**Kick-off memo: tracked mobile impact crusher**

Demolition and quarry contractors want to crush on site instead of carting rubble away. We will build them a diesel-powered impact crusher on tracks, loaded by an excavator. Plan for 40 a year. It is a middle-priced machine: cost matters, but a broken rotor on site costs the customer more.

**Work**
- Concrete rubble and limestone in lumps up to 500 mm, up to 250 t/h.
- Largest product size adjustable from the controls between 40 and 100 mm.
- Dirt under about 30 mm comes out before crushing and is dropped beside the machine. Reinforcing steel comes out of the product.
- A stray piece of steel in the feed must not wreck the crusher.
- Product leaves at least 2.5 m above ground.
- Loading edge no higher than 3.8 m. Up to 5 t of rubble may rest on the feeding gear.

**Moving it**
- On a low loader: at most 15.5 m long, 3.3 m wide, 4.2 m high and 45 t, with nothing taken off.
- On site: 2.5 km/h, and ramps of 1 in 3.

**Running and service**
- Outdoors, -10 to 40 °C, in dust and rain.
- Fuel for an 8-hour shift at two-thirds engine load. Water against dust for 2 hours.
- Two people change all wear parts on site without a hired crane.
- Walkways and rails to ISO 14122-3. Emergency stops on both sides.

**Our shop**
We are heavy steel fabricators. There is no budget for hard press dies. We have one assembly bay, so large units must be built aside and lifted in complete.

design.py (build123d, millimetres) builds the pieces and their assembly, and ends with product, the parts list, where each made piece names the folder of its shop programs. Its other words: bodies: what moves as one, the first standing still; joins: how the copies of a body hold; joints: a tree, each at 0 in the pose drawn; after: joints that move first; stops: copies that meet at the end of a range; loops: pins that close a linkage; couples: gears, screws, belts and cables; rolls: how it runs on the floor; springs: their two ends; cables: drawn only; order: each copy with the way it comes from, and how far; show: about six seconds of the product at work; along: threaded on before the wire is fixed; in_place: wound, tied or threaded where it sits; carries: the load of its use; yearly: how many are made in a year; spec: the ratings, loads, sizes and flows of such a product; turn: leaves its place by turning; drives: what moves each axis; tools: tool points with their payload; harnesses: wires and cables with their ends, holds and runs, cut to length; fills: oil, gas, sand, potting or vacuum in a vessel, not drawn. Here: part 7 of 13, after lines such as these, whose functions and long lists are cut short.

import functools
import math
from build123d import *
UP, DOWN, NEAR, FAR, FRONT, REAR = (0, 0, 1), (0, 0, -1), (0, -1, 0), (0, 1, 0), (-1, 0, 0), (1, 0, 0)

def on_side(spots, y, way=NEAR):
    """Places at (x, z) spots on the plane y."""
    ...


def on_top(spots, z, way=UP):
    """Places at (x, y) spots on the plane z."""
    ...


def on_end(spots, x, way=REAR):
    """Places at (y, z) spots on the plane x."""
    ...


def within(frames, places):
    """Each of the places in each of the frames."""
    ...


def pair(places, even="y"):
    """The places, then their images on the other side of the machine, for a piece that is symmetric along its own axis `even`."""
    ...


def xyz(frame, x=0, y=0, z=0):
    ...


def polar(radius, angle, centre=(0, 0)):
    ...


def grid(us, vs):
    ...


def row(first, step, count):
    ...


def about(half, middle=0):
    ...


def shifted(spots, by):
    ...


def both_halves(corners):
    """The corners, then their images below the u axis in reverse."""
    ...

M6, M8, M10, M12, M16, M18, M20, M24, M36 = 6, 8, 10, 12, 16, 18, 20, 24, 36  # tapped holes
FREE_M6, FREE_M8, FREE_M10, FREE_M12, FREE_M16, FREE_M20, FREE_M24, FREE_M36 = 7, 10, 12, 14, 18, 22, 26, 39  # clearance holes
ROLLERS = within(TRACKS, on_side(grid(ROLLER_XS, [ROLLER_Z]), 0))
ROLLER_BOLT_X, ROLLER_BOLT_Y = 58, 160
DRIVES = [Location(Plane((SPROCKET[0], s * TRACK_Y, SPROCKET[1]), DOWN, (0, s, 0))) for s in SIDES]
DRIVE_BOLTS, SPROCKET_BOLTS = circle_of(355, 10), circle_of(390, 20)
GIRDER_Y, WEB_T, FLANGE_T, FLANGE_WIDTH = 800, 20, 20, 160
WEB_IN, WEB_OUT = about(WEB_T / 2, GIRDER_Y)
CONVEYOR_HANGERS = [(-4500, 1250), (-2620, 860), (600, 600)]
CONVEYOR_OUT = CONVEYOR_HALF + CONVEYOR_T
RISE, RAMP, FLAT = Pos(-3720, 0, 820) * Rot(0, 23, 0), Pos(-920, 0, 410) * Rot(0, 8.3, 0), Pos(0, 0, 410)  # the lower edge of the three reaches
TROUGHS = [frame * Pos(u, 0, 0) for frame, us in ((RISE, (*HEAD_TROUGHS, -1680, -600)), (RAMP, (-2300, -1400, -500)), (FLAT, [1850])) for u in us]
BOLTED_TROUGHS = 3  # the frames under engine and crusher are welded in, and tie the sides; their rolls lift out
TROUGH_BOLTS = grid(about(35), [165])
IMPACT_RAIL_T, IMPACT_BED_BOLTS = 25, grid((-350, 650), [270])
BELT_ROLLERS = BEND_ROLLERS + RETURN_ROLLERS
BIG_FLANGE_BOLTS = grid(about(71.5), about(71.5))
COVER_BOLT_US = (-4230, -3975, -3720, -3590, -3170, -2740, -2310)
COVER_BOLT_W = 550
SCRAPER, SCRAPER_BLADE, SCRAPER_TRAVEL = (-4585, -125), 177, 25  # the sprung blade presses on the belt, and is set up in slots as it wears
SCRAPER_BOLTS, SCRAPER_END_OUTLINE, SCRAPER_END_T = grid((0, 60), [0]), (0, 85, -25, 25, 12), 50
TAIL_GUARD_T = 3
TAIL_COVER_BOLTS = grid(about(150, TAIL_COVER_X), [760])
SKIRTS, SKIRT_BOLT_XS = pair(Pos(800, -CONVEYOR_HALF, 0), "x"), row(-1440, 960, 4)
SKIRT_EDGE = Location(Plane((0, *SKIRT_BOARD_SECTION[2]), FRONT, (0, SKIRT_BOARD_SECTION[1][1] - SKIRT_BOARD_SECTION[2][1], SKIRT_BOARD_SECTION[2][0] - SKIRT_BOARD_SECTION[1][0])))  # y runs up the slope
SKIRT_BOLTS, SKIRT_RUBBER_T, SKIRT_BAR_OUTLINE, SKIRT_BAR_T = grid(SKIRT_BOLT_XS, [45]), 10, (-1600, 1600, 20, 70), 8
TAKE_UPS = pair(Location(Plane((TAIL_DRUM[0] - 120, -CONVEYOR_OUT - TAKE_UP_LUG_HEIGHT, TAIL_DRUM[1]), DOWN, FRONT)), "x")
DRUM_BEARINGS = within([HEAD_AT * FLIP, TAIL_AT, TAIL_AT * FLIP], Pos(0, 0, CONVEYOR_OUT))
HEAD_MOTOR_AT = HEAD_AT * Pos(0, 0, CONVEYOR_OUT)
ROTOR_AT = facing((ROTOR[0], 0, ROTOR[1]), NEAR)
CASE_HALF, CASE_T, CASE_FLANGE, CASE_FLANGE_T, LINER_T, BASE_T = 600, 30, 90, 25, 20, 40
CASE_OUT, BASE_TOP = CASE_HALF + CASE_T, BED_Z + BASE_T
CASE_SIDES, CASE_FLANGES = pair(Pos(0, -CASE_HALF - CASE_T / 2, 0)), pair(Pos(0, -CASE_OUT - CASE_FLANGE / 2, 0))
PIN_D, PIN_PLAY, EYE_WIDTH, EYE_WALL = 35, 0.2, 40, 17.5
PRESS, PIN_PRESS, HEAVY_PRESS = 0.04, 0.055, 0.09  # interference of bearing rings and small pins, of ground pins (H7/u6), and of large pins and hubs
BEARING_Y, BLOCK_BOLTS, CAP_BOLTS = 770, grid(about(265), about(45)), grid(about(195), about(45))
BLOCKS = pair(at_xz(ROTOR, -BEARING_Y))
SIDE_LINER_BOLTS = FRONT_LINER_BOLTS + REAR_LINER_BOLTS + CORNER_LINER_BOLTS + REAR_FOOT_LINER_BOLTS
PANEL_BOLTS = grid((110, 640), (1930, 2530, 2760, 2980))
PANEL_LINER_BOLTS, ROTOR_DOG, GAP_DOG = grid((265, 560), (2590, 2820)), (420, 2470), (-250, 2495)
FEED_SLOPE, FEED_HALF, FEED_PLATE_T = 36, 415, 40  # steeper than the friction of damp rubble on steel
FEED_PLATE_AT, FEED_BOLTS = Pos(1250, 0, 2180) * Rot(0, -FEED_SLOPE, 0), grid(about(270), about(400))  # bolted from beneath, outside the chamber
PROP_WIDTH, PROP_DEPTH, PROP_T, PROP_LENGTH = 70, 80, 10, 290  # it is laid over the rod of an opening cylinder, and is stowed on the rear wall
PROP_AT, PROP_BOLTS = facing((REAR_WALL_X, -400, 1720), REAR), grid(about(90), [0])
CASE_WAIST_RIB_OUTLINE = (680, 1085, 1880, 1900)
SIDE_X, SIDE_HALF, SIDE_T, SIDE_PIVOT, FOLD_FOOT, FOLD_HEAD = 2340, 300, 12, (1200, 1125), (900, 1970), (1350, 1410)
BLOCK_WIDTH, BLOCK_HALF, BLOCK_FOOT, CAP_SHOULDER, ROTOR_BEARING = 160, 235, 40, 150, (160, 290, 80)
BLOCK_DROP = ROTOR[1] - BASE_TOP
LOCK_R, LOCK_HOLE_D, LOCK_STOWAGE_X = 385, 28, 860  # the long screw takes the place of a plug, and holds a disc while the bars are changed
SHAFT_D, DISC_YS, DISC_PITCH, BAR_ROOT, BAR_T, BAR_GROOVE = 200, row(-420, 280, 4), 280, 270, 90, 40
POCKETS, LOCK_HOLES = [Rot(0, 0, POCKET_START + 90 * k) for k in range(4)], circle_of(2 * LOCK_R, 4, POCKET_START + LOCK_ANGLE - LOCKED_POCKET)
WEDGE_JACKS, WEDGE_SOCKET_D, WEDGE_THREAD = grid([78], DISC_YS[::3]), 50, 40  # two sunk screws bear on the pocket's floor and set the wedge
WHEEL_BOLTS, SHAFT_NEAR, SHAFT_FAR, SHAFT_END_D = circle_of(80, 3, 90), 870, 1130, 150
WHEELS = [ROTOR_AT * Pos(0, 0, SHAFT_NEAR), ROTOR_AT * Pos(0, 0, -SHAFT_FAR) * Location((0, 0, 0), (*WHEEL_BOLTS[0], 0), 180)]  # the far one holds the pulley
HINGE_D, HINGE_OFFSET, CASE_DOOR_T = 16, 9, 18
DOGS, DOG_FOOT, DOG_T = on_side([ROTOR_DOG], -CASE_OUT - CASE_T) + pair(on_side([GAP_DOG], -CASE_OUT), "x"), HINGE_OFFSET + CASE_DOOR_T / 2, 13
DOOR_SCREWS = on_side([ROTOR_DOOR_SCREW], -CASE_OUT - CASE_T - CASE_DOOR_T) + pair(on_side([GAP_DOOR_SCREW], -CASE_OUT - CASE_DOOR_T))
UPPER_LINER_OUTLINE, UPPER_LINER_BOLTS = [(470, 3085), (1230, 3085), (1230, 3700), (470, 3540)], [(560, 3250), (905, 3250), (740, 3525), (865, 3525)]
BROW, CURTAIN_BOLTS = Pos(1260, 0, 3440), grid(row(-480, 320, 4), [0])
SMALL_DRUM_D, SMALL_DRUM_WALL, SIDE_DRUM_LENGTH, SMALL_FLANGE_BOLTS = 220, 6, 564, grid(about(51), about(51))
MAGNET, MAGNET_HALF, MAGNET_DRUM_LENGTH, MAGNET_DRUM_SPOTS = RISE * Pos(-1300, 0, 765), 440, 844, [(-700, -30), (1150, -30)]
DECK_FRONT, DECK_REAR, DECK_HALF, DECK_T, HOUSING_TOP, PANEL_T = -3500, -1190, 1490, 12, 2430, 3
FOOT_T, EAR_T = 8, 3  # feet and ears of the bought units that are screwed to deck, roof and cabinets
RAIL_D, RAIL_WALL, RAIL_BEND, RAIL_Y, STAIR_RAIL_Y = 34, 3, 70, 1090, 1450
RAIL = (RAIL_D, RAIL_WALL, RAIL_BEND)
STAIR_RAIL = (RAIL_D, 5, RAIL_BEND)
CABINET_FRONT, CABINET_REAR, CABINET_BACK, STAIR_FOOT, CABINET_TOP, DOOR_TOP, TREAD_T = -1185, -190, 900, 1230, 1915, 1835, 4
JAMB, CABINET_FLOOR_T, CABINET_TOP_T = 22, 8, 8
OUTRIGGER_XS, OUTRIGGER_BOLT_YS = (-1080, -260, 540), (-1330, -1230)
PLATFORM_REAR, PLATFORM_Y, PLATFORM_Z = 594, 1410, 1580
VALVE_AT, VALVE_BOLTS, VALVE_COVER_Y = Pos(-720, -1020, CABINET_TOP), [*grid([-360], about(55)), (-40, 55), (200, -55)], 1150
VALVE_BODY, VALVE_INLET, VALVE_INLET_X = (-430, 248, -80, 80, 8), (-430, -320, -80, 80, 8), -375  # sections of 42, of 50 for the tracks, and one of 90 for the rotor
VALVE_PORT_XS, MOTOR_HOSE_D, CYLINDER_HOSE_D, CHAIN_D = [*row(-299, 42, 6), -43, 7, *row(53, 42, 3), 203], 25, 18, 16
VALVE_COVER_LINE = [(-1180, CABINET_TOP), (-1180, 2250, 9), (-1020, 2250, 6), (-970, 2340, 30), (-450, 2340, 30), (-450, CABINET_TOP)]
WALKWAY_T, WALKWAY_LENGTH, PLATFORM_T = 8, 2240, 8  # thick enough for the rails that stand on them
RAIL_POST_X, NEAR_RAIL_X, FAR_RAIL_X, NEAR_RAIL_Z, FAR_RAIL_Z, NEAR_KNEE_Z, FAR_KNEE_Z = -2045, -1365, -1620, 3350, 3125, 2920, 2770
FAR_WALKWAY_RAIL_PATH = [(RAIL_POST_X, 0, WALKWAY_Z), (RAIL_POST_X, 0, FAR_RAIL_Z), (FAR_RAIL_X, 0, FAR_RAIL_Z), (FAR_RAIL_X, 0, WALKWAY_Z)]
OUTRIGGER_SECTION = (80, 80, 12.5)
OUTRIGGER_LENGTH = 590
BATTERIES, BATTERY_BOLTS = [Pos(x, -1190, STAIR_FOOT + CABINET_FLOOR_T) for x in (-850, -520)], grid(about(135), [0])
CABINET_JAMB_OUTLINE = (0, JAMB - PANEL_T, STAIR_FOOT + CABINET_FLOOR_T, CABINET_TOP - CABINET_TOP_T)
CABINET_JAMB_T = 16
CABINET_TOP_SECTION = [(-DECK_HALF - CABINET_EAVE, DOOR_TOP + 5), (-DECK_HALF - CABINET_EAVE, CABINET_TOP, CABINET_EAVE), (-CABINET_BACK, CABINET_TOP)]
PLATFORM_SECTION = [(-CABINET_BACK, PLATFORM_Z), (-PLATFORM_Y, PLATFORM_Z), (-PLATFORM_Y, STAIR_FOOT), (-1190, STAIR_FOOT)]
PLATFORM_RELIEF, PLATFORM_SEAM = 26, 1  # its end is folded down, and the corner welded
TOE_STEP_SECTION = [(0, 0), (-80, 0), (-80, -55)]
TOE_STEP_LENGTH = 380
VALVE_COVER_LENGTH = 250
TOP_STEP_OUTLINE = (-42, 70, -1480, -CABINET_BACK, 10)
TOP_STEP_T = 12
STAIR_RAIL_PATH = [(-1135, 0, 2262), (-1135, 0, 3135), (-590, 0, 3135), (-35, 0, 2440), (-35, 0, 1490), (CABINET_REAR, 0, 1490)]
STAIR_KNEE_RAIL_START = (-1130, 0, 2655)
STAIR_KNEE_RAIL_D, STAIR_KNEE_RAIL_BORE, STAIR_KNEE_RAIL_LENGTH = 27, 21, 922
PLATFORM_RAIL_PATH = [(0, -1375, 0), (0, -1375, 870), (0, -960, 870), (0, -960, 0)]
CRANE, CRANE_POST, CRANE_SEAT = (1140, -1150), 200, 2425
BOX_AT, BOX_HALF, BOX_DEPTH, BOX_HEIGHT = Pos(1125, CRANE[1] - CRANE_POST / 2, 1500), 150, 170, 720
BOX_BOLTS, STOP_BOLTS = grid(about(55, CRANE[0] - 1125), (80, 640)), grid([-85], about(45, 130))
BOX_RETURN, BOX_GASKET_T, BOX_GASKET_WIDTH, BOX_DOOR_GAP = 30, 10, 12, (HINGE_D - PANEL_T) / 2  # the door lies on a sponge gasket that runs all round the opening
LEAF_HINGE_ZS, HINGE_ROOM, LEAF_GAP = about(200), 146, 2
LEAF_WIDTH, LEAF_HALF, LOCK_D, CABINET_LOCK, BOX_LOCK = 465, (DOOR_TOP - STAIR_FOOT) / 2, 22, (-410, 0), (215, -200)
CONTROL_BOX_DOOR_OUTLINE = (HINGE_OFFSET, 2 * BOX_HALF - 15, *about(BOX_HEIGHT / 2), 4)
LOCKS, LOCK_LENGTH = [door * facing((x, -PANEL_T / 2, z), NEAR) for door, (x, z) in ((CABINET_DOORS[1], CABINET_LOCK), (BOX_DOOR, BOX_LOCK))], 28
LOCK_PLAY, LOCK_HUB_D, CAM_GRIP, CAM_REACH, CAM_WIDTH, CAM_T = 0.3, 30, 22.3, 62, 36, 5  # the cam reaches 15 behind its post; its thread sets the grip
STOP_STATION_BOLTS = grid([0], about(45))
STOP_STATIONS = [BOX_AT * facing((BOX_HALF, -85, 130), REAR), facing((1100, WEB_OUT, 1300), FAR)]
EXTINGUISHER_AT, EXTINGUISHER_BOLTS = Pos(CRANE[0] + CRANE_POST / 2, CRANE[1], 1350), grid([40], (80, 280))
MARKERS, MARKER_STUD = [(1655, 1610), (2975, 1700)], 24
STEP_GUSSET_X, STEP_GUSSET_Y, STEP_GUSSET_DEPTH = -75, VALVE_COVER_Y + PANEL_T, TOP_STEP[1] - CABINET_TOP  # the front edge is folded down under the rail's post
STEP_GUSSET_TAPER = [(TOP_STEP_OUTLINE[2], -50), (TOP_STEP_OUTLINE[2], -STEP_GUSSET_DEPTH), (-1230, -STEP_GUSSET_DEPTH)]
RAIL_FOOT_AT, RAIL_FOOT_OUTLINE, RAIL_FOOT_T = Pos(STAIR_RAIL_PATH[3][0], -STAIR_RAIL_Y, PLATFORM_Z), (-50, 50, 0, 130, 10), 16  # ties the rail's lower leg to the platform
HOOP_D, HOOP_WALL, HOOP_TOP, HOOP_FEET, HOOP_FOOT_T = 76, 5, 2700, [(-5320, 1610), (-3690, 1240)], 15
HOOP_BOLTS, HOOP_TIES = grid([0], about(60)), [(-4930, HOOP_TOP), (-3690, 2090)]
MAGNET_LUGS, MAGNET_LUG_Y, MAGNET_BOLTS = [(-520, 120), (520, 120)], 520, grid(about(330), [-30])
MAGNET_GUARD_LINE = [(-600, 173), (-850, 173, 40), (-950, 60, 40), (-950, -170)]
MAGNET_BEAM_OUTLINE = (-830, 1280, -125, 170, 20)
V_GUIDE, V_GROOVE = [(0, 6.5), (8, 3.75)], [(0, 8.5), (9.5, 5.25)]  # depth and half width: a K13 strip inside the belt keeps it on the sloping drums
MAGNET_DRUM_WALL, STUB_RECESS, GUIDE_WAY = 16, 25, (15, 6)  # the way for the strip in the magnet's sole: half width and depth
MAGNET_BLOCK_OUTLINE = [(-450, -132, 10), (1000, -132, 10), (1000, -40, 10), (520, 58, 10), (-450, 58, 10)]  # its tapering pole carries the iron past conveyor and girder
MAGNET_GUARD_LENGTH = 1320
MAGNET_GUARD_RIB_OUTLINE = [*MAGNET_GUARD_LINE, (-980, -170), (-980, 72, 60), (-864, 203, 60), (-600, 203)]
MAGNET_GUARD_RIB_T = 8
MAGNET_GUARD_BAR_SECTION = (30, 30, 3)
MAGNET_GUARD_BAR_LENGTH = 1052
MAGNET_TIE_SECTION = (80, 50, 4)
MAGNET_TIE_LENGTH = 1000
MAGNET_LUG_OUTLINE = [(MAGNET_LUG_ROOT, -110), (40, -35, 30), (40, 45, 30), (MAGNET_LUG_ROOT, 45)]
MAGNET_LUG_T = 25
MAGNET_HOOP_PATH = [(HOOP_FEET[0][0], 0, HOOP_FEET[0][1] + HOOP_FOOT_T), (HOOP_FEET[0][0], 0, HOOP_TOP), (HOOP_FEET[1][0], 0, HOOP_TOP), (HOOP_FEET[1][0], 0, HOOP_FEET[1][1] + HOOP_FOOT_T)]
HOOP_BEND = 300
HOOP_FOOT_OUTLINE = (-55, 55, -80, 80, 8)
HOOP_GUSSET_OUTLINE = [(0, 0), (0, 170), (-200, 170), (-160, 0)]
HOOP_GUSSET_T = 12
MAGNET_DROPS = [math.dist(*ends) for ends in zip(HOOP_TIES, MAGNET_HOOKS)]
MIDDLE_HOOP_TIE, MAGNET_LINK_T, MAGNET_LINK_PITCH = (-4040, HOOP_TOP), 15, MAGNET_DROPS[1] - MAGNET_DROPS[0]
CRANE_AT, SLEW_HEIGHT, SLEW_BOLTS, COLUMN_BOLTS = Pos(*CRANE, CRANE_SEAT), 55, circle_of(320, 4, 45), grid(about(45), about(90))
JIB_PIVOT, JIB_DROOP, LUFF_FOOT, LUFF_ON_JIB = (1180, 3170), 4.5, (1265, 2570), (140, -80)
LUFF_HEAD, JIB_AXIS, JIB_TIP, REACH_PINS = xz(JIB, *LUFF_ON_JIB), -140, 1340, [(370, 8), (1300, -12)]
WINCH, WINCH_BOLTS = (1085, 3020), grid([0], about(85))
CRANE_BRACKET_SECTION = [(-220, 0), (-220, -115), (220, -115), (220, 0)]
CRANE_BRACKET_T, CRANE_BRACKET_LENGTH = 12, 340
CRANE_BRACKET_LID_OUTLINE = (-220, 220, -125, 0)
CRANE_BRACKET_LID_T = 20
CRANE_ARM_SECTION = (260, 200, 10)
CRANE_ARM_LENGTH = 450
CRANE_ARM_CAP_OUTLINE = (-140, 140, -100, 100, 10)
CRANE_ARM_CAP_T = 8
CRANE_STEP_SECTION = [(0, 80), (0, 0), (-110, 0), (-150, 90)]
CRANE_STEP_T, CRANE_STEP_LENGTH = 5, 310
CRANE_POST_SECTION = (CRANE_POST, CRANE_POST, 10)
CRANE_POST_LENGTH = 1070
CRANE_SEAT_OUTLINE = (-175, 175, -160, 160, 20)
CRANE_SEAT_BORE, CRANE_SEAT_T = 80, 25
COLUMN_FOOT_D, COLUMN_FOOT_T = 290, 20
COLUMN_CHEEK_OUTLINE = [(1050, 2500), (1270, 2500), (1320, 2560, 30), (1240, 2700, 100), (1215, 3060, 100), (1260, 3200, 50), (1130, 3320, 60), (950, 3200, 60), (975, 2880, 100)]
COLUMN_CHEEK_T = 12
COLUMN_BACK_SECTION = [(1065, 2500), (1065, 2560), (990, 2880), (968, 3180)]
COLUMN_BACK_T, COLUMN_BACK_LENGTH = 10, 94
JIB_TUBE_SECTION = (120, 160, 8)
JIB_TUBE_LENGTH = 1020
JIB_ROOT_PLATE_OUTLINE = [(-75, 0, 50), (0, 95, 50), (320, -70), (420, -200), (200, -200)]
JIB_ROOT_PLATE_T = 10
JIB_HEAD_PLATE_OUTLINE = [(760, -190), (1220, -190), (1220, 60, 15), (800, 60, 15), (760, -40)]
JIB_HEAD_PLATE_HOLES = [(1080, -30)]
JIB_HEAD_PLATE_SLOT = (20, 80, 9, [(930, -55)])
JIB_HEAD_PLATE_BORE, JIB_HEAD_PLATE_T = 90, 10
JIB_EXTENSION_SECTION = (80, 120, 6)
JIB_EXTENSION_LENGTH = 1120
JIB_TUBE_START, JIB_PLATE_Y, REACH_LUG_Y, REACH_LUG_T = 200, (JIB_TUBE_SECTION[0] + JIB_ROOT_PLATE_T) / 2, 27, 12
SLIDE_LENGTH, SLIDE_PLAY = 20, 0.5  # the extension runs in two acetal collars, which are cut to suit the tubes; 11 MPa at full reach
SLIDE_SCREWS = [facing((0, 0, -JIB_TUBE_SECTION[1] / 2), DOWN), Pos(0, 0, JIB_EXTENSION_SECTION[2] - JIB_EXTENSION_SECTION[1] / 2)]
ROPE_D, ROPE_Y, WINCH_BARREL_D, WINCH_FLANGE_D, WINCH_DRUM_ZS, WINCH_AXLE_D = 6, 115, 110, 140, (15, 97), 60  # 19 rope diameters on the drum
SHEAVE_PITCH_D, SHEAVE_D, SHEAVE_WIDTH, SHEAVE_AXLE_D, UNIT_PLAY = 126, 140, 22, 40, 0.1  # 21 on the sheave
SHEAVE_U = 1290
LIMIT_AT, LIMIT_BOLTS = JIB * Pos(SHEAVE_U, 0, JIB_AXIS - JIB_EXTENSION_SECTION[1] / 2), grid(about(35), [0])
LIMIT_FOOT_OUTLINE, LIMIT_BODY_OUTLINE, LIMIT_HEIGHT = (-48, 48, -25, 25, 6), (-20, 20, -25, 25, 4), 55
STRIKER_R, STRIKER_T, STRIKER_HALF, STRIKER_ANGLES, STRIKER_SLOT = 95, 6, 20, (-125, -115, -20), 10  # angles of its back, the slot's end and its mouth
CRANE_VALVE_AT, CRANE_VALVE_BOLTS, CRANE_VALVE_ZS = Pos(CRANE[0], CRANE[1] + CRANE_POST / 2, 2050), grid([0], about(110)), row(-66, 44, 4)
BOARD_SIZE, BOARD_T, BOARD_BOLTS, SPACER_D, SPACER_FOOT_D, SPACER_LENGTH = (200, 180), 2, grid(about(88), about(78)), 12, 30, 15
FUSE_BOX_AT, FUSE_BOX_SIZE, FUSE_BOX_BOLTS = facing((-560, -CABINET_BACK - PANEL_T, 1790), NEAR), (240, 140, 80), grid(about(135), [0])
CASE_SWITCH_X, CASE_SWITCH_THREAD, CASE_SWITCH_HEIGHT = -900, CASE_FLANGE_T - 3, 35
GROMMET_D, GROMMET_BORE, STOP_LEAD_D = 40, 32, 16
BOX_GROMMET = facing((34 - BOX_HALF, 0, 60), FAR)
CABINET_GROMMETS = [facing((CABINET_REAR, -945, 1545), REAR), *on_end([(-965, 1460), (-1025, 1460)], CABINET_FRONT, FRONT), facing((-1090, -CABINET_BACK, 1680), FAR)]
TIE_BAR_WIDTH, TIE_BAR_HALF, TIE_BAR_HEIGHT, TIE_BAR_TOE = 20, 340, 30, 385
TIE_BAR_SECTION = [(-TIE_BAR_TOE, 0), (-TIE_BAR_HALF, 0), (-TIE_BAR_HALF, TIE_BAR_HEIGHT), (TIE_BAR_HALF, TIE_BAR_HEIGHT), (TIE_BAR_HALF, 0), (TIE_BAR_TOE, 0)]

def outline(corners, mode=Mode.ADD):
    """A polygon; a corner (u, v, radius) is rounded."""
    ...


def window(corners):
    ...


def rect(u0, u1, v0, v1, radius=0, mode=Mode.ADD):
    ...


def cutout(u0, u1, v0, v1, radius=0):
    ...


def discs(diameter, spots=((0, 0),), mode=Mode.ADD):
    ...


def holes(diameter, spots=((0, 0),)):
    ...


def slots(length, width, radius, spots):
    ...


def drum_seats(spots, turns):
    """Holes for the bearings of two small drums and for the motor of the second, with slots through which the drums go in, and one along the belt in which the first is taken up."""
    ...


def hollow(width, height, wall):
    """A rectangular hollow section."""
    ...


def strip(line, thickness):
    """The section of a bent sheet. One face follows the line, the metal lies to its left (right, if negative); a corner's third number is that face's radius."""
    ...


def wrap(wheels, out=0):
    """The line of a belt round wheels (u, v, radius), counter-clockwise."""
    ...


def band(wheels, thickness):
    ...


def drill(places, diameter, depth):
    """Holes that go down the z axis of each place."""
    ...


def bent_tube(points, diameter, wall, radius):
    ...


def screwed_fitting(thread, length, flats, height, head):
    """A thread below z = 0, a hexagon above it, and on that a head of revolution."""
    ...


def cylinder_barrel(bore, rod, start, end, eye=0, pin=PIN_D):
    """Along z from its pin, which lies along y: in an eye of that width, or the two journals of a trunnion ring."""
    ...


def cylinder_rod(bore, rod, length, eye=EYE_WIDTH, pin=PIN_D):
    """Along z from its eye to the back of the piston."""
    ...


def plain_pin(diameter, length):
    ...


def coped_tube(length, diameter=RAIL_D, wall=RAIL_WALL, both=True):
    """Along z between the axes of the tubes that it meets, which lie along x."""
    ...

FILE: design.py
def make_far_walkway_rail():
    return bent_tube(FAR_WALKWAY_RAIL_PATH, *RAIL)


def make_far_knee_rail():
    return coped_tube(FAR_RAIL_X - RAIL_POST_X)


def make_outrigger():
    with BuildPart() as part:
        with BuildSketch(Plane.XZ.offset(WEB_OUT)):
            hollow(*OUTRIGGER_SECTION)
        extrude(amount=OUTRIGGER_LENGTH)
        drill(on_top(grid([0], OUTRIGGER_BOLT_YS), OUTRIGGER_SECTION[1] / 2), M12, OUTRIGGER_SECTION[2])
    return part.part


def make_cabinet_body():
    with BuildPart() as part:
        with BuildSketch():
            strip([(CABINET_FRONT, -DECK_HALF), (CABINET_FRONT, -CABINET_BACK), (CABINET_REAR, -CABINET_BACK), (CABINET_REAR, -DECK_HALF)], -PANEL_T)
        extrude(amount=CABINET_TOP - CABINET_TOP_T - STAIR_FOOT)
        drill(within(Pos(0, 0, -STAIR_FOOT), CABINET_GROMMETS), GROMMET_D, PANEL_T)
        drill(within(Pos(0, 0, -STAIR_FOOT) * FUSE_BOX_AT, on_top(FUSE_BOX_BOLTS, 0)), FREE_M6, PANEL_T)
    return part.part


def make_cabinet_floor():
    with BuildPart() as part:
        with BuildSketch():
            rect(CABINET_FRONT + PANEL_T, CABINET_REAR - PANEL_T, PANEL_T - DECK_HALF, -CABINET_BACK - PANEL_T, 6)
            holes(FREE_M12, grid(OUTRIGGER_XS[:2], OUTRIGGER_BOLT_YS))
            holes(M8, [xyz(battery, *spot)[:2] for battery in BATTERIES for spot in BATTERY_BOLTS])
        extrude(amount=CABINET_FLOOR_T)
    return part.part


def make_cabinet_jamb():
    with BuildPart() as part:
        with BuildSketch(Plane.XZ):
            rect(*CABINET_JAMB_OUTLINE)
        extrude(amount=-CABINET_JAMB_T)
    return part.part


def hinge_tongues(low, high, side=1):
    """Strips on a leaf's edge that close the gap to the jamb below, between and above the hinges."""
    ends = [low, *(end for z in LEAF_HINGE_ZS for end in about(HINGE_ROOM / 2, z)), high]
    for bottom, top in zip(ends[::2], ends[1::2]):
        if top > bottom:
            rect(side * (LEAF_GAP - HINGE_OFFSET), side * 2 * HINGE_OFFSET, bottom, top, 2)


def make_cabinet_top():
    with BuildPart() as part:
        with BuildSketch(Plane.YZ.offset(CABINET_FRONT)):
            strip(CABINET_TOP_SECTION, -CABINET_TOP_T)
        extrude(amount=CABINET_REAR - CABINET_FRONT)
        drill(within(VALVE_AT, on_top(VALVE_BOLTS, 0)), FREE_M12, CABINET_TOP_T)
    return part.part


def make_platform():
    with BuildPart() as part:
        with BuildSketch(Plane.YZ.offset(CABINET_REAR)):
            strip(PLATFORM_SECTION, PLATFORM_T)
        extrude(amount=PLATFORM_REAR - CABINET_REAR)
        with BuildSketch(Plane.XZ):  # relief
            rect(PLATFORM_REAR - PLATFORM_RELIEF, PLATFORM_REAR, PLATFORM_Z - PLATFORM_RELIEF, PLATFORM_Z)
        extrude(amount=PLATFORM_Y, mode=Mode.SUBTRACT)
        end = PLATFORM_REAR + PLATFORM_SEAM + PLATFORM_T
        with BuildSketch(Plane.XZ.offset(CABINET_BACK)):
            strip([(PLATFORM_REAR - 2 * PLATFORM_RELIEF, PLATFORM_Z), (end, PLATFORM_Z, 2.5 * PLATFORM_T), (end, STAIR_FOOT)], -PLATFORM_T)
        extrude(amount=PLATFORM_Y - PLATFORM_RELIEF - CABINET_BACK)
        with BuildSketch(Plane.YZ.offset(end)):
            rect(-PLATFORM_Y, -CABINET_BACK, STAIR_FOOT, PLATFORM_Z - PLATFORM_RELIEF)
        extrude(amount=-PLATFORM_T)
        drill(on_top(grid(OUTRIGGER_XS[2:], OUTRIGGER_BOLT_YS), STAIR_FOOT + PLATFORM_T), FREE_M12, PLATFORM_T)
    return part.part


def make_toe_step():
    with BuildPart() as part:
        with BuildSketch(Plane.YZ):
            strip(TOE_STEP_SECTION, TREAD_T)
        extrude(amount=TOE_STEP_LENGTH / 2, both=True)
    return part.part


def make_valve_cover():
    with BuildPart() as part:
        with BuildSketch(Plane.XZ):
            strip(VALVE_COVER_LINE, -PANEL_T)
        extrude(amount=-VALVE_COVER_LENGTH)
    return part.part


def make_valve_cover_face():
    with BuildPart() as part:
        with BuildSketch(Plane.XZ):
            outline(VALVE_COVER_LINE)
        extrude(amount=PANEL_T)
    return part.part

def make_top_step():
    with BuildPart() as part:
        with BuildSketch():
            rect(*TOP_STEP_OUTLINE)
        extrude(amount=TOP_STEP_T)
        with BuildSketch(Plane.XZ.offset(STEP_GUSSET_Y)):  # gusset
            strip([(0, TOP_STEP_T), (STEP_GUSSET_X, TOP_STEP_T, TOP_STEP_OUTLINE[0] - STEP_GUSSET_X), (STEP_GUSSET_X, -STEP_GUSSET_DEPTH)], TOP_STEP_T)
        extrude(amount=-TOP_STEP_OUTLINE[2] - STEP_GUSSET_Y)
        with BuildSketch(Plane.YZ.offset(STEP_GUSSET_X)):
            outline(STEP_GUSSET_TAPER)
        extrude(amount=TOP_STEP_T, mode=Mode.SUBTRACT)
    return part.part


def make_stair_rail():
    return bent_tube(STAIR_RAIL_PATH, *STAIR_RAIL)


def make_stair_rail_foot():
    with BuildPart() as part:
        with BuildSketch():
            rect(*RAIL_FOOT_OUTLINE)
            holes(RAIL_D)
        extrude(amount=RAIL_FOOT_T)
    return part.part


def make_stair_knee_rail():
    with BuildPart() as part:
        with BuildSketch(Plane(STAIR_KNEE_RAIL_START, FAR, REAR)):
            discs(STAIR_KNEE_RAIL_D)
            holes(STAIR_KNEE_RAIL_BORE)
        extrude(amount=STAIR_KNEE_RAIL_LENGTH)
        add(bent_tube(STAIR_RAIL_PATH, RAIL_D, 0, RAIL_BEND), mode=Mode.SUBTRACT)
    return part.part


def make_platform_rail():
    return bent_tube(PLATFORM_RAIL_PATH, *RAIL)


def make_valve_bank():
    with BuildPart() as part:
        with BuildSketch():
            rect(*VALVE_BODY)
        extrude(amount=230)
        with BuildSketch():
            rect(*VALVE_INLET)
        extrude(amount=310)
        with BuildSketch(Plane.XY.offset(230)):  # two solenoids on each section
            discs(36, grid(VALVE_PORT_XS, about(40)))
        extrude(amount=85)
        drill(on_top(VALVE_BOLTS, 0, DOWN), M12, 28)
    return part.part


def make_battery():
    with BuildPart() as part:
        with BuildSketch():
            rect(-150, 150, -255, 255, 8)
            holes(FREE_M8, BATTERY_BOLTS)
        extrude(amount=FOOT_T)
        with BuildSketch():
            rect(-111, 111, -255, 255, 8)
        extrude(amount=215)
        with BuildSketch(Plane.XY.offset(215)):
            discs(18, grid(about(70), [-215]))
        extrude(amount=20)
    return part.part


def make_left_cabinet_door():
    with BuildPart() as part:
        with BuildSketch(Plane.XZ):
            rect(HINGE_OFFSET, LEAF_WIDTH, -LEAF_HALF, LEAF_HALF, 4)
            hinge_tongues(*LEAF_HINGE_ZS)
        extrude(amount=PANEL_T / 2, both=True)
    return part.part


def make_right_cabinet_door():
    with BuildPart() as part:
        with BuildSketch(Plane.XZ):
            rect(-LEAF_WIDTH, -HINGE_OFFSET, -LEAF_HALF, LEAF_HALF, 4)
            hinge_tongues(*LEAF_HINGE_ZS, side=-1)
            holes(LOCK_D + LOCK_PLAY, [CABINET_LOCK])
        extrude(amount=PANEL_T / 2, both=True)
    return part.part


def make_control_box():
    with BuildPart() as part:
        with BuildSketch():
            strip([(BOX_RETURN - BOX_HALF, -BOX_DEPTH), (-BOX_HALF, -BOX_DEPTH), (-BOX_HALF, 0), (BOX_HALF, 0), (BOX_HALF, -BOX_DEPTH), (BOX_HALF - BOX_RETURN, -BOX_DEPTH)], -PANEL_T)
        extrude(amount=BOX_HEIGHT)
        drill(on_side(BOX_BOLTS, -PANEL_T), FREE_M8, PANEL_T)
        drill(on_end(STOP_BOLTS, BOX_HALF), FREE_M6, PANEL_T)
        drill([BOX_GROMMET], GROMMET_D, PANEL_T)
        drill([BOX_AT.inverse() * STOP_STATIONS[0]], STOP_LEAD_D, PANEL_T)
    return part.part


def make_control_box_end():
    """Its flange fills the front between the box's returns."""
    half = BOX_HALF - BOX_RETURN
    with BuildPart() as part:
        with BuildSketch():
            rect(*about(BOX_HALF - PANEL_T), PANEL_T - BOX_DEPTH, -PANEL_T, 6)
            cutout(*about(half + 1), -BOX_DEPTH, 4 * PANEL_T - BOX_DEPTH)
        extrude(amount=PANEL_T)
        with BuildSketch(Plane.YZ):
            strip([(-BOX_DEPTH, BOX_RETURN), (-BOX_DEPTH, 0), (-BOX_DEPTH / 2, 0)], PANEL_T)
        extrude(amount=half, both=True)
    return part.part


def make_control_box_door():
    with BuildPart() as part:
        with BuildSketch(Plane.XZ):
            rect(*CONTROL_BOX_DOOR_OUTLINE)
            holes(LOCK_D + LOCK_PLAY, [BOX_LOCK])
        extrude(amount=PANEL_T / 2, both=True)
    return part.part


def make_control_box_gasket():
    with BuildPart() as part:
        with BuildSketch(Plane.XZ.offset(BOX_DEPTH)):
            for inset, mode in ((BOX_RETURN - BOX_GASKET_WIDTH, Mode.ADD), (BOX_RETURN, Mode.SUBTRACT)):
                rect(*about(BOX_HALF - inset), inset, BOX_HEIGHT - inset, 5, mode)
        extrude(amount=BOX_GASKET_T)
    return part.part


def make_door_lock():
    with BuildPart() as part:
        with BuildSketch():
            discs(LOCK_D)
        extrude(amount=-LOCK_LENGTH)
        with BuildSketch():
            discs(32)
        extrude(amount=12)
        with BuildSketch(Plane.XY.offset(12)):
            rect(-10, 10, -75, 12, 8)
        extrude(amount=10)
    return part.part


def make_door_lock_cam():
    with BuildPart() as part:
        with BuildSketch(Plane.XY.offset(-CAM_GRIP)):
            rect(-CAM_WIDTH / 2, CAM_REACH, *about(CAM_WIDTH / 2), 12)
        extrude(amount=-CAM_T)
        chamfer(part.edges().group_by(Axis.Z)[-1], CAM_T - 1)  # draws the door in
        with BuildSketch(Plane.XY.offset(-CAM_GRIP)):
            discs(LOCK_HUB_D)
        extrude(amount=CAM_GRIP - PANEL_T - LOCK_PLAY)
        drill([Pos()], LOCK_D, LOCK_LENGTH)
    return part.part


def make_emergency_stop():
    with BuildPart() as part:
        with BuildSketch():
            rect(-34, 34, -55, 55, 6)
            holes(FREE_M6, STOP_STATION_BOLTS)
        extrude(amount=EAR_T)
        with BuildSketch():
            rect(-34, 34, -34, 34, 6)
        extrude(amount=53)
        with BuildSketch(Plane.XZ):
            outline([(0, 53), (12, 53), (12, 70), (20, 70), (20, 85, 6), (0, 85)])
        revolve(axis=Axis.Z)
    return part.part


def make_fire_extinguisher():
    with BuildPart() as part:
        with BuildSketch(Plane.YZ):
            rect(-80, 60, 40, 320, 6)
            holes(FREE_M8, EXTINGUISHER_BOLTS)
        extrude(amount=5)
        with BuildSketch(Plane.XY.offset(100)):
            rect(0, 60, -70, -30)
        extrude(amount=160)
        with Locations((85, -50, 165)):
            Cylinder(50, 330)
        with BuildSketch(Plane.XY.offset(330)):
            discs(40, [(85, -50)])
        extrude(amount=50)
    return part.part


def make_marker_lamp():
    with BuildPart() as part:
        with BuildSketch():
            rect(-55, 55, -40, 40, 15)
        extrude(amount=85)
        with BuildSketch():
            discs(M12)
        extrude(amount=-MARKER_STUD)
    return part.part


# ---------------------------------------------------------------- Magnet


def make_magnet_beam():
    with BuildPart() as part:
        with BuildSketch(Plane.YZ):
            rect(*MAGNET_BEAM_OUTLINE)
            drum_seats(MAGNET_DRUM_SPOTS, (180, 180))
            holes(FREE_M20, MAGNET_BOLTS)
        extrude(amount=SIDE_T / 2, both=True)
    return part.part


def make_magnet_guard():
    with BuildPart() as part:
        with BuildSketch(Plane.YZ):
            strip(MAGNET_GUARD_LINE, PANEL_T)
        extrude(amount=MAGNET_GUARD_LENGTH / 2, both=True)
    return part.part


def make_magnet_guard_rib():
    with BuildPart() as part:
        with BuildSketch(Plane.YZ):
            outline(MAGNET_GUARD_RIB_OUTLINE)
        extrude(amount=MAGNET_GUARD_RIB_T / 2, both=True)
    return part.part


def make_magnet_guard_bar():
    with BuildPart() as part:
        with BuildSketch(Plane.YZ):
            hollow(*MAGNET_GUARD_BAR_SECTION)
        extrude(amount=MAGNET_GUARD_BAR_LENGTH / 2, both=True)
    return part.part


def make_magnet_tie():
    with BuildPart() as part:
        with BuildSketch(Plane.YZ):
            hollow(*MAGNET_TIE_SECTION)
        extrude(amount=MAGNET_TIE_LENGTH / 2, both=True)
    return part.part


def make_magnet_lug():
    with BuildPart() as part:
        with BuildSketch(Plane.XZ):
            outline(MAGNET_LUG_OUTLINE)
            holes(M20)
        extrude(amount=MAGNET_LUG_T / 2, both=True)
    return part.part


def make_magnet_block():
    with BuildPart() as part:
        with BuildSketch(Plane.YZ):
            outline(MAGNET_BLOCK_OUTLINE)
        extrude(amount=MAGNET_HALF, both=True)
        with BuildSketch(Plane.XZ):
            rect(*about(GUIDE_WAY[0]), *about(GUIDE_WAY[1], MAGNET_BLOCK_OUTLINE[0][1]))
        extrude(amount=MAGNET_BLOCK_OUTLINE[1][0], both=True, mode=Mode.SUBTRACT)
        drill(on_end(MAGNET_BOLTS, MAGNET_HALF) + on_end(MAGNET_BOLTS, -MAGNET_HALF, FRONT), M20, 45)
    return part.part


def make_magnet_belt():
    with BuildPart() as part:
        with BuildSketch(Plane.YZ):
            band([(*spot, SMALL_DRUM_D / 2) for spot in MAGNET_DRUM_SPOTS], 8)
            with Locations(*grid(row(-600, 400, 5), about(SMALL_DRUM_D / 2 + 19, MAGNET_DRUM_SPOTS[0][1]))):
                Rectangle(20, 26)
        extrude(amount=375, both=True)
        with BuildSketch(Plane((0, 0, MAGNET_DRUM_SPOTS[0][1] - SMALL_DRUM_D / 2), UP, FAR)):
            outline(both_halves([(-1, V_GUIDE[0][1]), *V_GUIDE]))
        sweep(path=Plane.YZ * wrap([(*spot, SMALL_DRUM_D / 2) for spot in MAGNET_DRUM_SPOTS]))
    return part.part


def make_magnet_hoop():
    return bent_tube(MAGNET_HOOP_PATH, HOOP_D, HOOP_WALL, HOOP_BEND)


def make_hoop_tie():
    return coped_tube(2 * GIRDER_Y, HOOP_D, HOOP_WALL)


def make_hoop_foot():
    with BuildPart() as part:
        with BuildSketch():
            rect(*HOOP_FOOT_OUTLINE)
            holes(FREE_M12, HOOP_BOLTS)
        extrude(amount=HOOP_FOOT_T)
    return part.part


def make_hoop_gusset():
    with BuildPart() as part:
        with BuildSketch(Plane.XZ):
            outline(HOOP_GUSSET_OUTLINE)
        extrude(amount=HOOP_GUSSET_T / 2, both=True)
    return part.part


def make_front_magnet_link():
    """Welded under a tie, and bolted to a lug of the magnet at one of four heights; the rear tie takes the same links."""
    length = MAGNET_DROPS[1]
    with BuildPart() as part:
        with BuildSketch(Plane.XZ):
            outline([(-55, 15), (55, 15), (40, length + 40, 30), (-40, length + 40, 30)])
            holes(HOOP_D)
            holes(FREE_M20, grid([0], row(length, -MAGNET_LINK_PITCH, 4)))
        extrude(amount=MAGNET_LINK_T / 2, both=True)
    return part.part


# ---------------------------------------------------------------- Service crane


def make_crane_bracket():
    with BuildPart() as part:
        with BuildSketch():
            strip(CRANE_BRACKET_SECTION, CRANE_BRACKET_T)
        extrude(amount=CRANE_BRACKET_LENGTH)
    return part.part


def make_crane_bracket_lid():
    with BuildPart() as part:
        with BuildSketch():
            rect(*CRANE_BRACKET_LID_OUTLINE)
        extrude(amount=CRANE_BRACKET_LID_T)
    return part.part


def make_crane_arm():
    with BuildPart() as part:
        with BuildSketch(Plane.XZ):
            hollow(*CRANE_ARM_SECTION)
        extrude(amount=CRANE_ARM_LENGTH)
    return part.part


def make_crane_arm_cap():
    with BuildPart() as part:
        with BuildSketch(Plane.XZ):
            rect(*CRANE_ARM_CAP_OUTLINE)
        extrude(amount=CRANE_ARM_CAP_T)
    return part.part


def make_crane_step():
    with BuildPart() as part:
        with BuildSketch(Plane.YZ):
            strip(CRANE_STEP_SECTION, -CRANE_STEP_T)
        extrude(amount=CRANE_STEP_LENGTH / 2, both=True)
    return part.part


def make_crane_post():
    with BuildPart() as part:
        with BuildSketch(Plane.XY.offset(CRANE_SEAT - CRANE_SEAT_T - CRANE_POST_LENGTH)):
            hollow(*CRANE_POST_SECTION)
        extrude(amount=CRANE_POST_LENGTH)
        drill(on_side(shifted(BOX_BOLTS, (BOX_AT.position.X - CRANE[0], BOX_AT.position.Z)), -CRANE_POST / 2) + on_end(shifted(EXTINGUISHER_BOLTS, (0, EXTINGUISHER_AT.position.Z)), CRANE_POST / 2), M8, 10)
        drill(on_side(shifted(CRANE_VALVE_BOLTS, (0, CRANE_VALVE_AT.position.Z)), CRANE_POST / 2, FAR), M8, 10)
    return part.part


def make_crane_valve():
    # one lever each for slewing, luffing, reach and winch
    with BuildPart() as part:
        with BuildSketch(Plane.XZ):
            rect(-50, 50, -125, 125, 8)
            holes(FREE_M8, CRANE_VALVE_BOLTS)
        extrude(amount=-6)
        with BuildSketch(Plane.XZ):
            rect(-70, 70, -92, 92, 6)
        extrude(amount=-70)
        with BuildSketch(Plane.YZ):
            discs(10, grid([40], CRANE_VALVE_ZS))
        extrude(amount=-130)
        with BuildSketch(Plane.YZ.offset(-130)):
            discs(28, grid([40], CRANE_VALVE_ZS))
        extrude(amount=-30)
    return part.part


def make_hoist_limit_valve():
    sheave = (0, JIB_EXTENSION_SECTION[1] / 2)
    with BuildPart() as part:
        for start, half, mode in ((STRIKER_ANGLES[0], STRIKER_HALF, Mode.ADD), (STRIKER_ANGLES[1], STRIKER_SLOT / 2, Mode.SUBTRACT)):
            with BuildSketch(Plane.XZ.offset(ROPE_Y)):
                discs(2 * (STRIKER_R + STRIKER_T), [sheave])
                holes(2 * STRIKER_R, [sheave])
                outline([sheave, *(polar(2 * STRIKER_R, angle, sheave) for angle in (start, STRIKER_ANGLES[2]))], Mode.INTERSECT)
            extrude(amount=half, both=True, mode=mode)
        with BuildSketch(Plane.XZ):  # the striker's arm
            discs(2 * STRIKER_T, [polar(STRIKER_R + STRIKER_T / 2, -90, sheave)])
        extrude(amount=ROPE_Y - STRIKER_SLOT)
        with BuildSketch():
            rect(*LIMIT_FOOT_OUTLINE)
            holes(FREE_M8, LIMIT_BOLTS)
        extrude(amount=-FOOT_T)
        with BuildSketch():
            rect(*LIMIT_BODY_OUTLINE)
        extrude(amount=-LIMIT_HEIGHT)
    return part.part


def make_crane_seat():
    with BuildPart() as part:
        with BuildSketch():
            rect(*CRANE_SEAT_OUTLINE)
            holes(M16, SLEW_BOLTS)
            holes(CRANE_SEAT_BORE)
        extrude(amount=-CRANE_SEAT_T)
    return part.part


def make_slew_drive():
    with BuildPart() as part:
        with BuildSketch():
            rect(-140, 140, -140, 140, 20)
            holes(FREE_M16, SLEW_BOLTS)
        extrude(amount=15)
        with BuildSketch(Plane.XZ):
            outline([(0, 15), (60, 15), (60, 30), (70, 30), (70, 40), (0, 40)])
        revolve(axis=Axis.Z)
        with BuildSketch():  # worm
            rect(-200, -130, -60, 60)
        extrude(amount=40)
        with BuildSketch(Plane.XZ):  # motor
            discs(90, [(-225, 5)])
        extrude(amount=100, both=True)
    return part.part


def make_slew_ring():
    with BuildPart() as part:
        with BuildSketch(Plane.XZ):
            outline([(60.1, 15.2), (125, 15.2), (125, SLEW_HEIGHT), (0, SLEW_HEIGHT), (0, 40.2), (70.1, 40.2), (70.1, 29.8), (60.1, 29.8)])
        revolve(axis=Axis.Z)
        drill(on_top(COLUMN_BOLTS, SLEW_HEIGHT), M16, 30)
    return part.part


def make_column_foot():
    with BuildPart() as part:
        with BuildSketch():
            discs(COLUMN_FOOT_D)
            holes(FREE_M16, COLUMN_BOLTS)
        extrude(amount=COLUMN_FOOT_T)
    return part.part


def make_column_cheek():
    with BuildPart() as part:
        with BuildSketch(Plane.XZ):
            outline(COLUMN_CHEEK_OUTLINE)
            holes(PIN_D + PIN_PLAY, [JIB_PIVOT])
            holes(PIN_D, [LUFF_FOOT])
            holes(M12, shifted(WINCH_BOLTS, WINCH))
        extrude(amount=COLUMN_CHEEK_T / 2, both=True)
    return part.part


def make_column_back():
    with BuildPart() as part:
        with BuildSketch(Plane.XZ):
            strip(COLUMN_BACK_SECTION, -COLUMN_BACK_T)
        extrude(amount=COLUMN_BACK_LENGTH / 2, both=True)
    return part.part


def make_winch():
    end = WINCH_DRUM_ZS[1] + UNIT_PLAY
    with BuildPart() as part:
        with BuildSketch():
            rect(-40, 40, -105, 105, 20)
            holes(FREE_M12, WINCH_BOLTS)
        extrude(amount=13)
        with BuildSketch(Plane.XZ):
            outline([(0, 0), (40, 0), (40, WINCH_DRUM_ZS[0] - UNIT_PLAY), (WINCH_AXLE_D / 2, WINCH_DRUM_ZS[0] - UNIT_PLAY), (WINCH_AXLE_D / 2, end), (45, end), (45, 160, 8), (0, 160)])
        revolve(axis=Axis.Z)
    return part.part


def make_winch_drum():
    low, high = WINCH_DRUM_ZS
    with BuildPart() as part:
        with BuildSketch(Plane.XZ):
            rect((WINCH_AXLE_D + UNIT_PLAY) / 2, WINCH_FLANGE_D / 2, low, high)
            cutout(WINCH_BARREL_D / 2, WINCH_FLANGE_D, low + 6, high - 6, 2)
        revolve(axis=Axis.Z)
    return part.part


def make_sheave_axle():
    root, face = JIB_EXTENSION_SECTION[0] / 2 - ROPE_Y, SHEAVE_WIDTH / 2 + UNIT_PLAY
    with BuildPart() as part:
        with BuildSketch(Plane.XZ):
            outline([(0, root), (35, root), (35, -face), (SHEAVE_AXLE_D / 2, -face), (SHEAVE_AXLE_D / 2, face), (28, face), (28, face + 6), (0, face + 6)])
        revolve(axis=Axis.Z)
        with BuildSketch(Plane.YZ):  # rope guard
            strip([(0, -face - 2), (SHEAVE_D / 2 + 2, -face - 2, 2), (SHEAVE_D / 2 + 2, face)], -4)
        extrude(amount=15, both=True)
    return part.part


def make_sheave():
    with BuildPart() as part:
        with BuildSketch(Plane.XZ):
            rect((SHEAVE_AXLE_D + UNIT_PLAY) / 2, SHEAVE_D / 2, *about(SHEAVE_WIDTH / 2))
            holes(ROPE_D + 0.5, [(SHEAVE_PITCH_D / 2, 0)])
            window(both_halves([(SHEAVE_PITCH_D / 2, ROPE_D / 2), (SHEAVE_D / 2, 7)]))
        revolve(axis=Axis.Z)
    return part.part


def make_jib_tube():
    with BuildPart() as part:
        with BuildSketch(Plane.YZ):
            hollow(*JIB_TUBE_SECTION)
        extrude(amount=JIB_TUBE_LENGTH)
        drill([Pos(JIB_TUBE_LENGTH - SLIDE_LENGTH / 2, 0, 0) * SLIDE_SCREWS[0]], FREE_M8, JIB_TUBE_SECTION[2])
    return part.part


def make_jib_root_plate():
    with BuildPart() as part:
        with BuildSketch(Plane.XZ):
            outline(JIB_ROOT_PLATE_OUTLINE)
            holes(PIN_D, [(0, 0), LUFF_ON_JIB])
        extrude(amount=JIB_ROOT_PLATE_T / 2, both=True)
    return part.part


def make_jib_head_plate():
    with BuildPart() as part:
        with BuildSketch(Plane.XZ):
            outline(JIB_HEAD_PLATE_OUTLINE)
            holes(JIB_HEAD_PLATE_BORE, JIB_HEAD_PLATE_HOLES)
            slots(*JIB_HEAD_PLATE_SLOT)
        extrude(amount=JIB_HEAD_PLATE_T / 2, both=True)
    return part.part


def make_jib_lug():
    drop = REACH_PINS[1][1] - JIB_AXIS - JIB_EXTENSION_SECTION[1] / 2
    with BuildPart() as part:
        with BuildSketch(Plane.XZ):
            outline([(-40, -drop), (38, -drop), (38, 36, 30), (-40, 36, 30)])
            holes(PIN_D)
        extrude(amount=REACH_LUG_T / 2, both=True)
    return part.part


def make_jib_extension():
    with BuildPart() as part:
        with BuildSketch(Plane.YZ.offset(JIB_TIP)):
            hollow(*JIB_EXTENSION_SECTION)
        extrude(amount=-JIB_EXTENSION_LENGTH)
        drill([Pos(JIB_TIP - JIB_EXTENSION_LENGTH + SLIDE_LENGTH / 2, 0, 0) * SLIDE_SCREWS[1]], FREE_M8, JIB_EXTENSION_SECTION[2])
        drill(on_top(shifted(LIMIT_BOLTS, (SHEAVE_U, 0)), -JIB_EXTENSION_SECTION[1] / 2, DOWN), M8, JIB_EXTENSION_SECTION[2])
    return part.part


def make_jib_slide():
    width, height, wall = JIB_TUBE_SECTION
    with BuildPart() as part:
        with BuildSketch(Plane.YZ):
            rect(*about(width / 2 - wall - SLIDE_PLAY), *about(height / 2 - wall - UNIT_PLAY), 16)
            cutout(*about(JIB_EXTENSION_SECTION[0] / 2 + SLIDE_PLAY), *about(JIB_EXTENSION_SECTION[1] / 2 + UNIT_PLAY), 11)
        extrude(amount=SLIDE_LENGTH / 2, both=True)
        drill(SLIDE_SCREWS[:1], M8, height / 2)
    return part.part


def make_luff_cylinder_barrel():
    return cylinder_barrel(63, 35, 40, 440, 92)


def make_luff_cylinder_rod():
    return cylinder_rod(63, 35, 440, 92)


def make_reach_cylinder_barrel():
    return cylinder_barrel(50, 30, 40, 860, EYE_WIDTH)


def make_reach_cylinder_rod():
    return cylinder_rod(50, 30, 865)


def make_jib_pin():
    """In the crane's jib and column; the eyes of the apron cylinders take the same pin."""
    return plain_pin(PIN_D + PIN_PRESS, 146)


def make_hook_block():
    with BuildPart() as part:
        with BuildSketch(Plane.XZ):  # hook
            discs(84, [(0, -135)])
            holes(40, [(0, -130)])
            window([(0, -130), (50, -135), (50, -100), (14, -116)])
        extrude(amount=11, both=True)
        with BuildSketch(Plane.XZ):  # latch
            outline([(28, -104), (31, -104), (38, -136), (35, -136)])
        extrude(amount=8, both=True)
        with BuildSketch(Plane.XZ):  # rope socket and weight
            outline([(0, 0), (10, 0), (10, -15), (40, -15, 25), (40, -100, 25), (0, -100)])
        revolve(axis=Axis.Z)
    return part.part


# ---------------------------------------------------------------- Electrics

def make_control_board():
    with BuildPart() as part:
        with BuildSketch():
            RectangleRounded(*BOARD_SIZE, 5)
            holes(FREE_M6, BOARD_BOLTS)
        extrude(amount=BOARD_T)
    return part.part


def make_weld_bush():
    # carries the board, and gives screws a thread behind thin sheet
    with BuildPart() as part:
        with BuildSketch():
            discs(SPACER_D)
        extrude(amount=-SPACER_LENGTH)
        with BuildSketch(Plane.XY.offset(-SPACER_LENGTH)):
            discs(SPACER_FOOT_D)
        extrude(amount=2)
        drill([Pos()], M6, SPACER_LENGTH)
    return part.part


def make_fuse_box():
    with BuildPart() as part:
        with BuildSketch():
            RectangleRounded(FUSE_BOX_SIZE[0] + 60, 60, 8)
            holes(FREE_M6, FUSE_BOX_BOLTS)
        extrude(amount=EAR_T)
        with BuildSketch():
            RectangleRounded(*FUSE_BOX_SIZE[:2], 10)
        extrude(amount=FUSE_BOX_SIZE[2])
        with BuildSketch(Plane.XY.offset(FUSE_BOX_SIZE[2])):  # knob of the isolator
            rect(-30, 30, 22, 38, 7)
        extrude(amount=30)
    return part.part


def make_case_switch():
    return screwed_fitting(M18, CASE_SWITCH_THREAD, 24, 5, [(M18 / 2, CASE_SWITCH_HEIGHT), (0, CASE_SWITCH_HEIGHT)])


def make_tie_bar():
    # the harness is tied to it
    with BuildPart() as part:
        with BuildSketch(Plane.XZ):
            strip(TIE_BAR_SECTION, PANEL_T)
        extrude(amount=TIE_BAR_WIDTH / 2, both=True)
    return part.part


def make_grommet():
    with BuildPart() as part:
        with BuildSketch(Plane.XZ):
            rect(GROMMET_BORE / 2, GROMMET_D / 2 + 1.5, -PANEL_T - 3, 3, 1)
            rect(GROMMET_BORE / 2, GROMMET_D / 2 + 4, 0, 3, 1)
            cutout(GROMMET_D / 2, GROMMET_D, -PANEL_T, 0)
        revolve(axis=Axis.Z)
    return part.part


# ---------------------------------------------------------------- Assembly

BOLTS = {  # what they fasten: thread, length and places; all are ISO 4017, set with thread lock; their washers are left out
    "roller": (M16, 55, within(ROLLERS, on_side(grid(about(ROLLER_BOLT_X), about(ROLLER_BOLT_Y)), -5))),
    "travel motor": (M16, 45, within(DRIVES, on_top(DRIVE_BOLTS, -140, DOWN))),
    "sprocket": (M16, 55, within(DRIVES, on_top(SPROCKET_BOLTS, 5))),
    "skirt": (M10, 30, within(within(SKIRTS, SKIRT_EDGE), on_top(SKIRT_BOLTS, SKIRT_RUBBER_T + SKIRT_BAR_T))),
    "take-up": (M24, 200, within(TAKE_UPS, Pos(0, 0, 167.5))),
    "drum bearing": (M16, 45, within([*DRUM_BEARINGS, HEAD_MOTOR_AT], on_top(BIG_FLANGE_BOLTS, 20))),
    "trough": (M12, 30, within(TROUGHS[:BOLTED_TROUGHS], pair(on_side(TROUGH_BOLTS, -CONVEYOR_OUT)))),
    "bend roller": (M16, 45, pair(on_side(BELT_ROLLERS, -CONVEYOR_OUT))),
    "belt cover": (M6, 12, within(RISE, pair(on_side(grid(COVER_BOLT_US, [COVER_BOLT_W]), -CONVEYOR_OUT - 2)))),
    "tail cover": (M6, 12, pair(on_side(TAIL_COVER_BOLTS, -CONVEYOR_OUT - TAIL_GUARD_T))),

    "scraper": (M16, 45, within(RISE, pair(on_side(shifted(SCRAPER_BOLTS, SCRAPER), -CONVEYOR_OUT)))),
    "impact bed": (M16, 45, within(FLAT, pair(on_side(IMPACT_BED_BOLTS, -CONVEYOR_OUT)))),
    "hanger": (M24, 140, pair(on_side(CONVEYOR_HANGERS, -WEB_OUT))),
    "liner": (M20, 50, pair(on_side(SIDE_LINER_BOLTS, -CASE_OUT))),
    "rotor lock": (M24, 200, [CASE_FLANGES[0] * Pos(LOCK_STOWAGE_X, 0, CASE_WAIST_RIB_OUTLINE[3])]),
    "prop": (M12, 30, within(PROP_AT, on_top(PROP_BOLTS, PROP_T))),
    "feed liner": (M24, 70, within(FEED_PLATE_AT, on_top(FEED_BOLTS, -FEED_PLATE_T, DOWN))),
    "block": (M24, 70, within(BLOCKS, on_top(BLOCK_BOLTS, BLOCK_FOOT - BLOCK_DROP))),
    "wedge": (M20, 60, within(within(ROTOR_AT, POCKETS), on_end(WEDGE_JACKS, BAR_ROOT + 60))),
    "cap": (M24, 200, within(BLOCKS, on_top(CAP_BOLTS, CAP_SHOULDER))),
    "wheel": (M16, 55, within(WHEELS[0], on_top(WHEEL_BOLTS, 20))),
    "panel liner": (M20, 60, pair(on_side(PANEL_LINER_BOLTS, -CASE_OUT - CASE_T))),
    "panel": (M20, 50, pair(on_side(PANEL_BOLTS, -CASE_OUT - CASE_T))),
    "dog": (M20, 50, within(DOGS, Pos(0, 0, DOG_FOOT + DOG_T))),
    "case door": (M16, 45, DOOR_SCREWS),
    "upper liner": (M20, 50, pair(on_side(UPPER_LINER_BOLTS, -CASE_OUT))),
    "curtain": (M16, 55, within(BROW, on_end(CURTAIN_BOLTS, 0))),
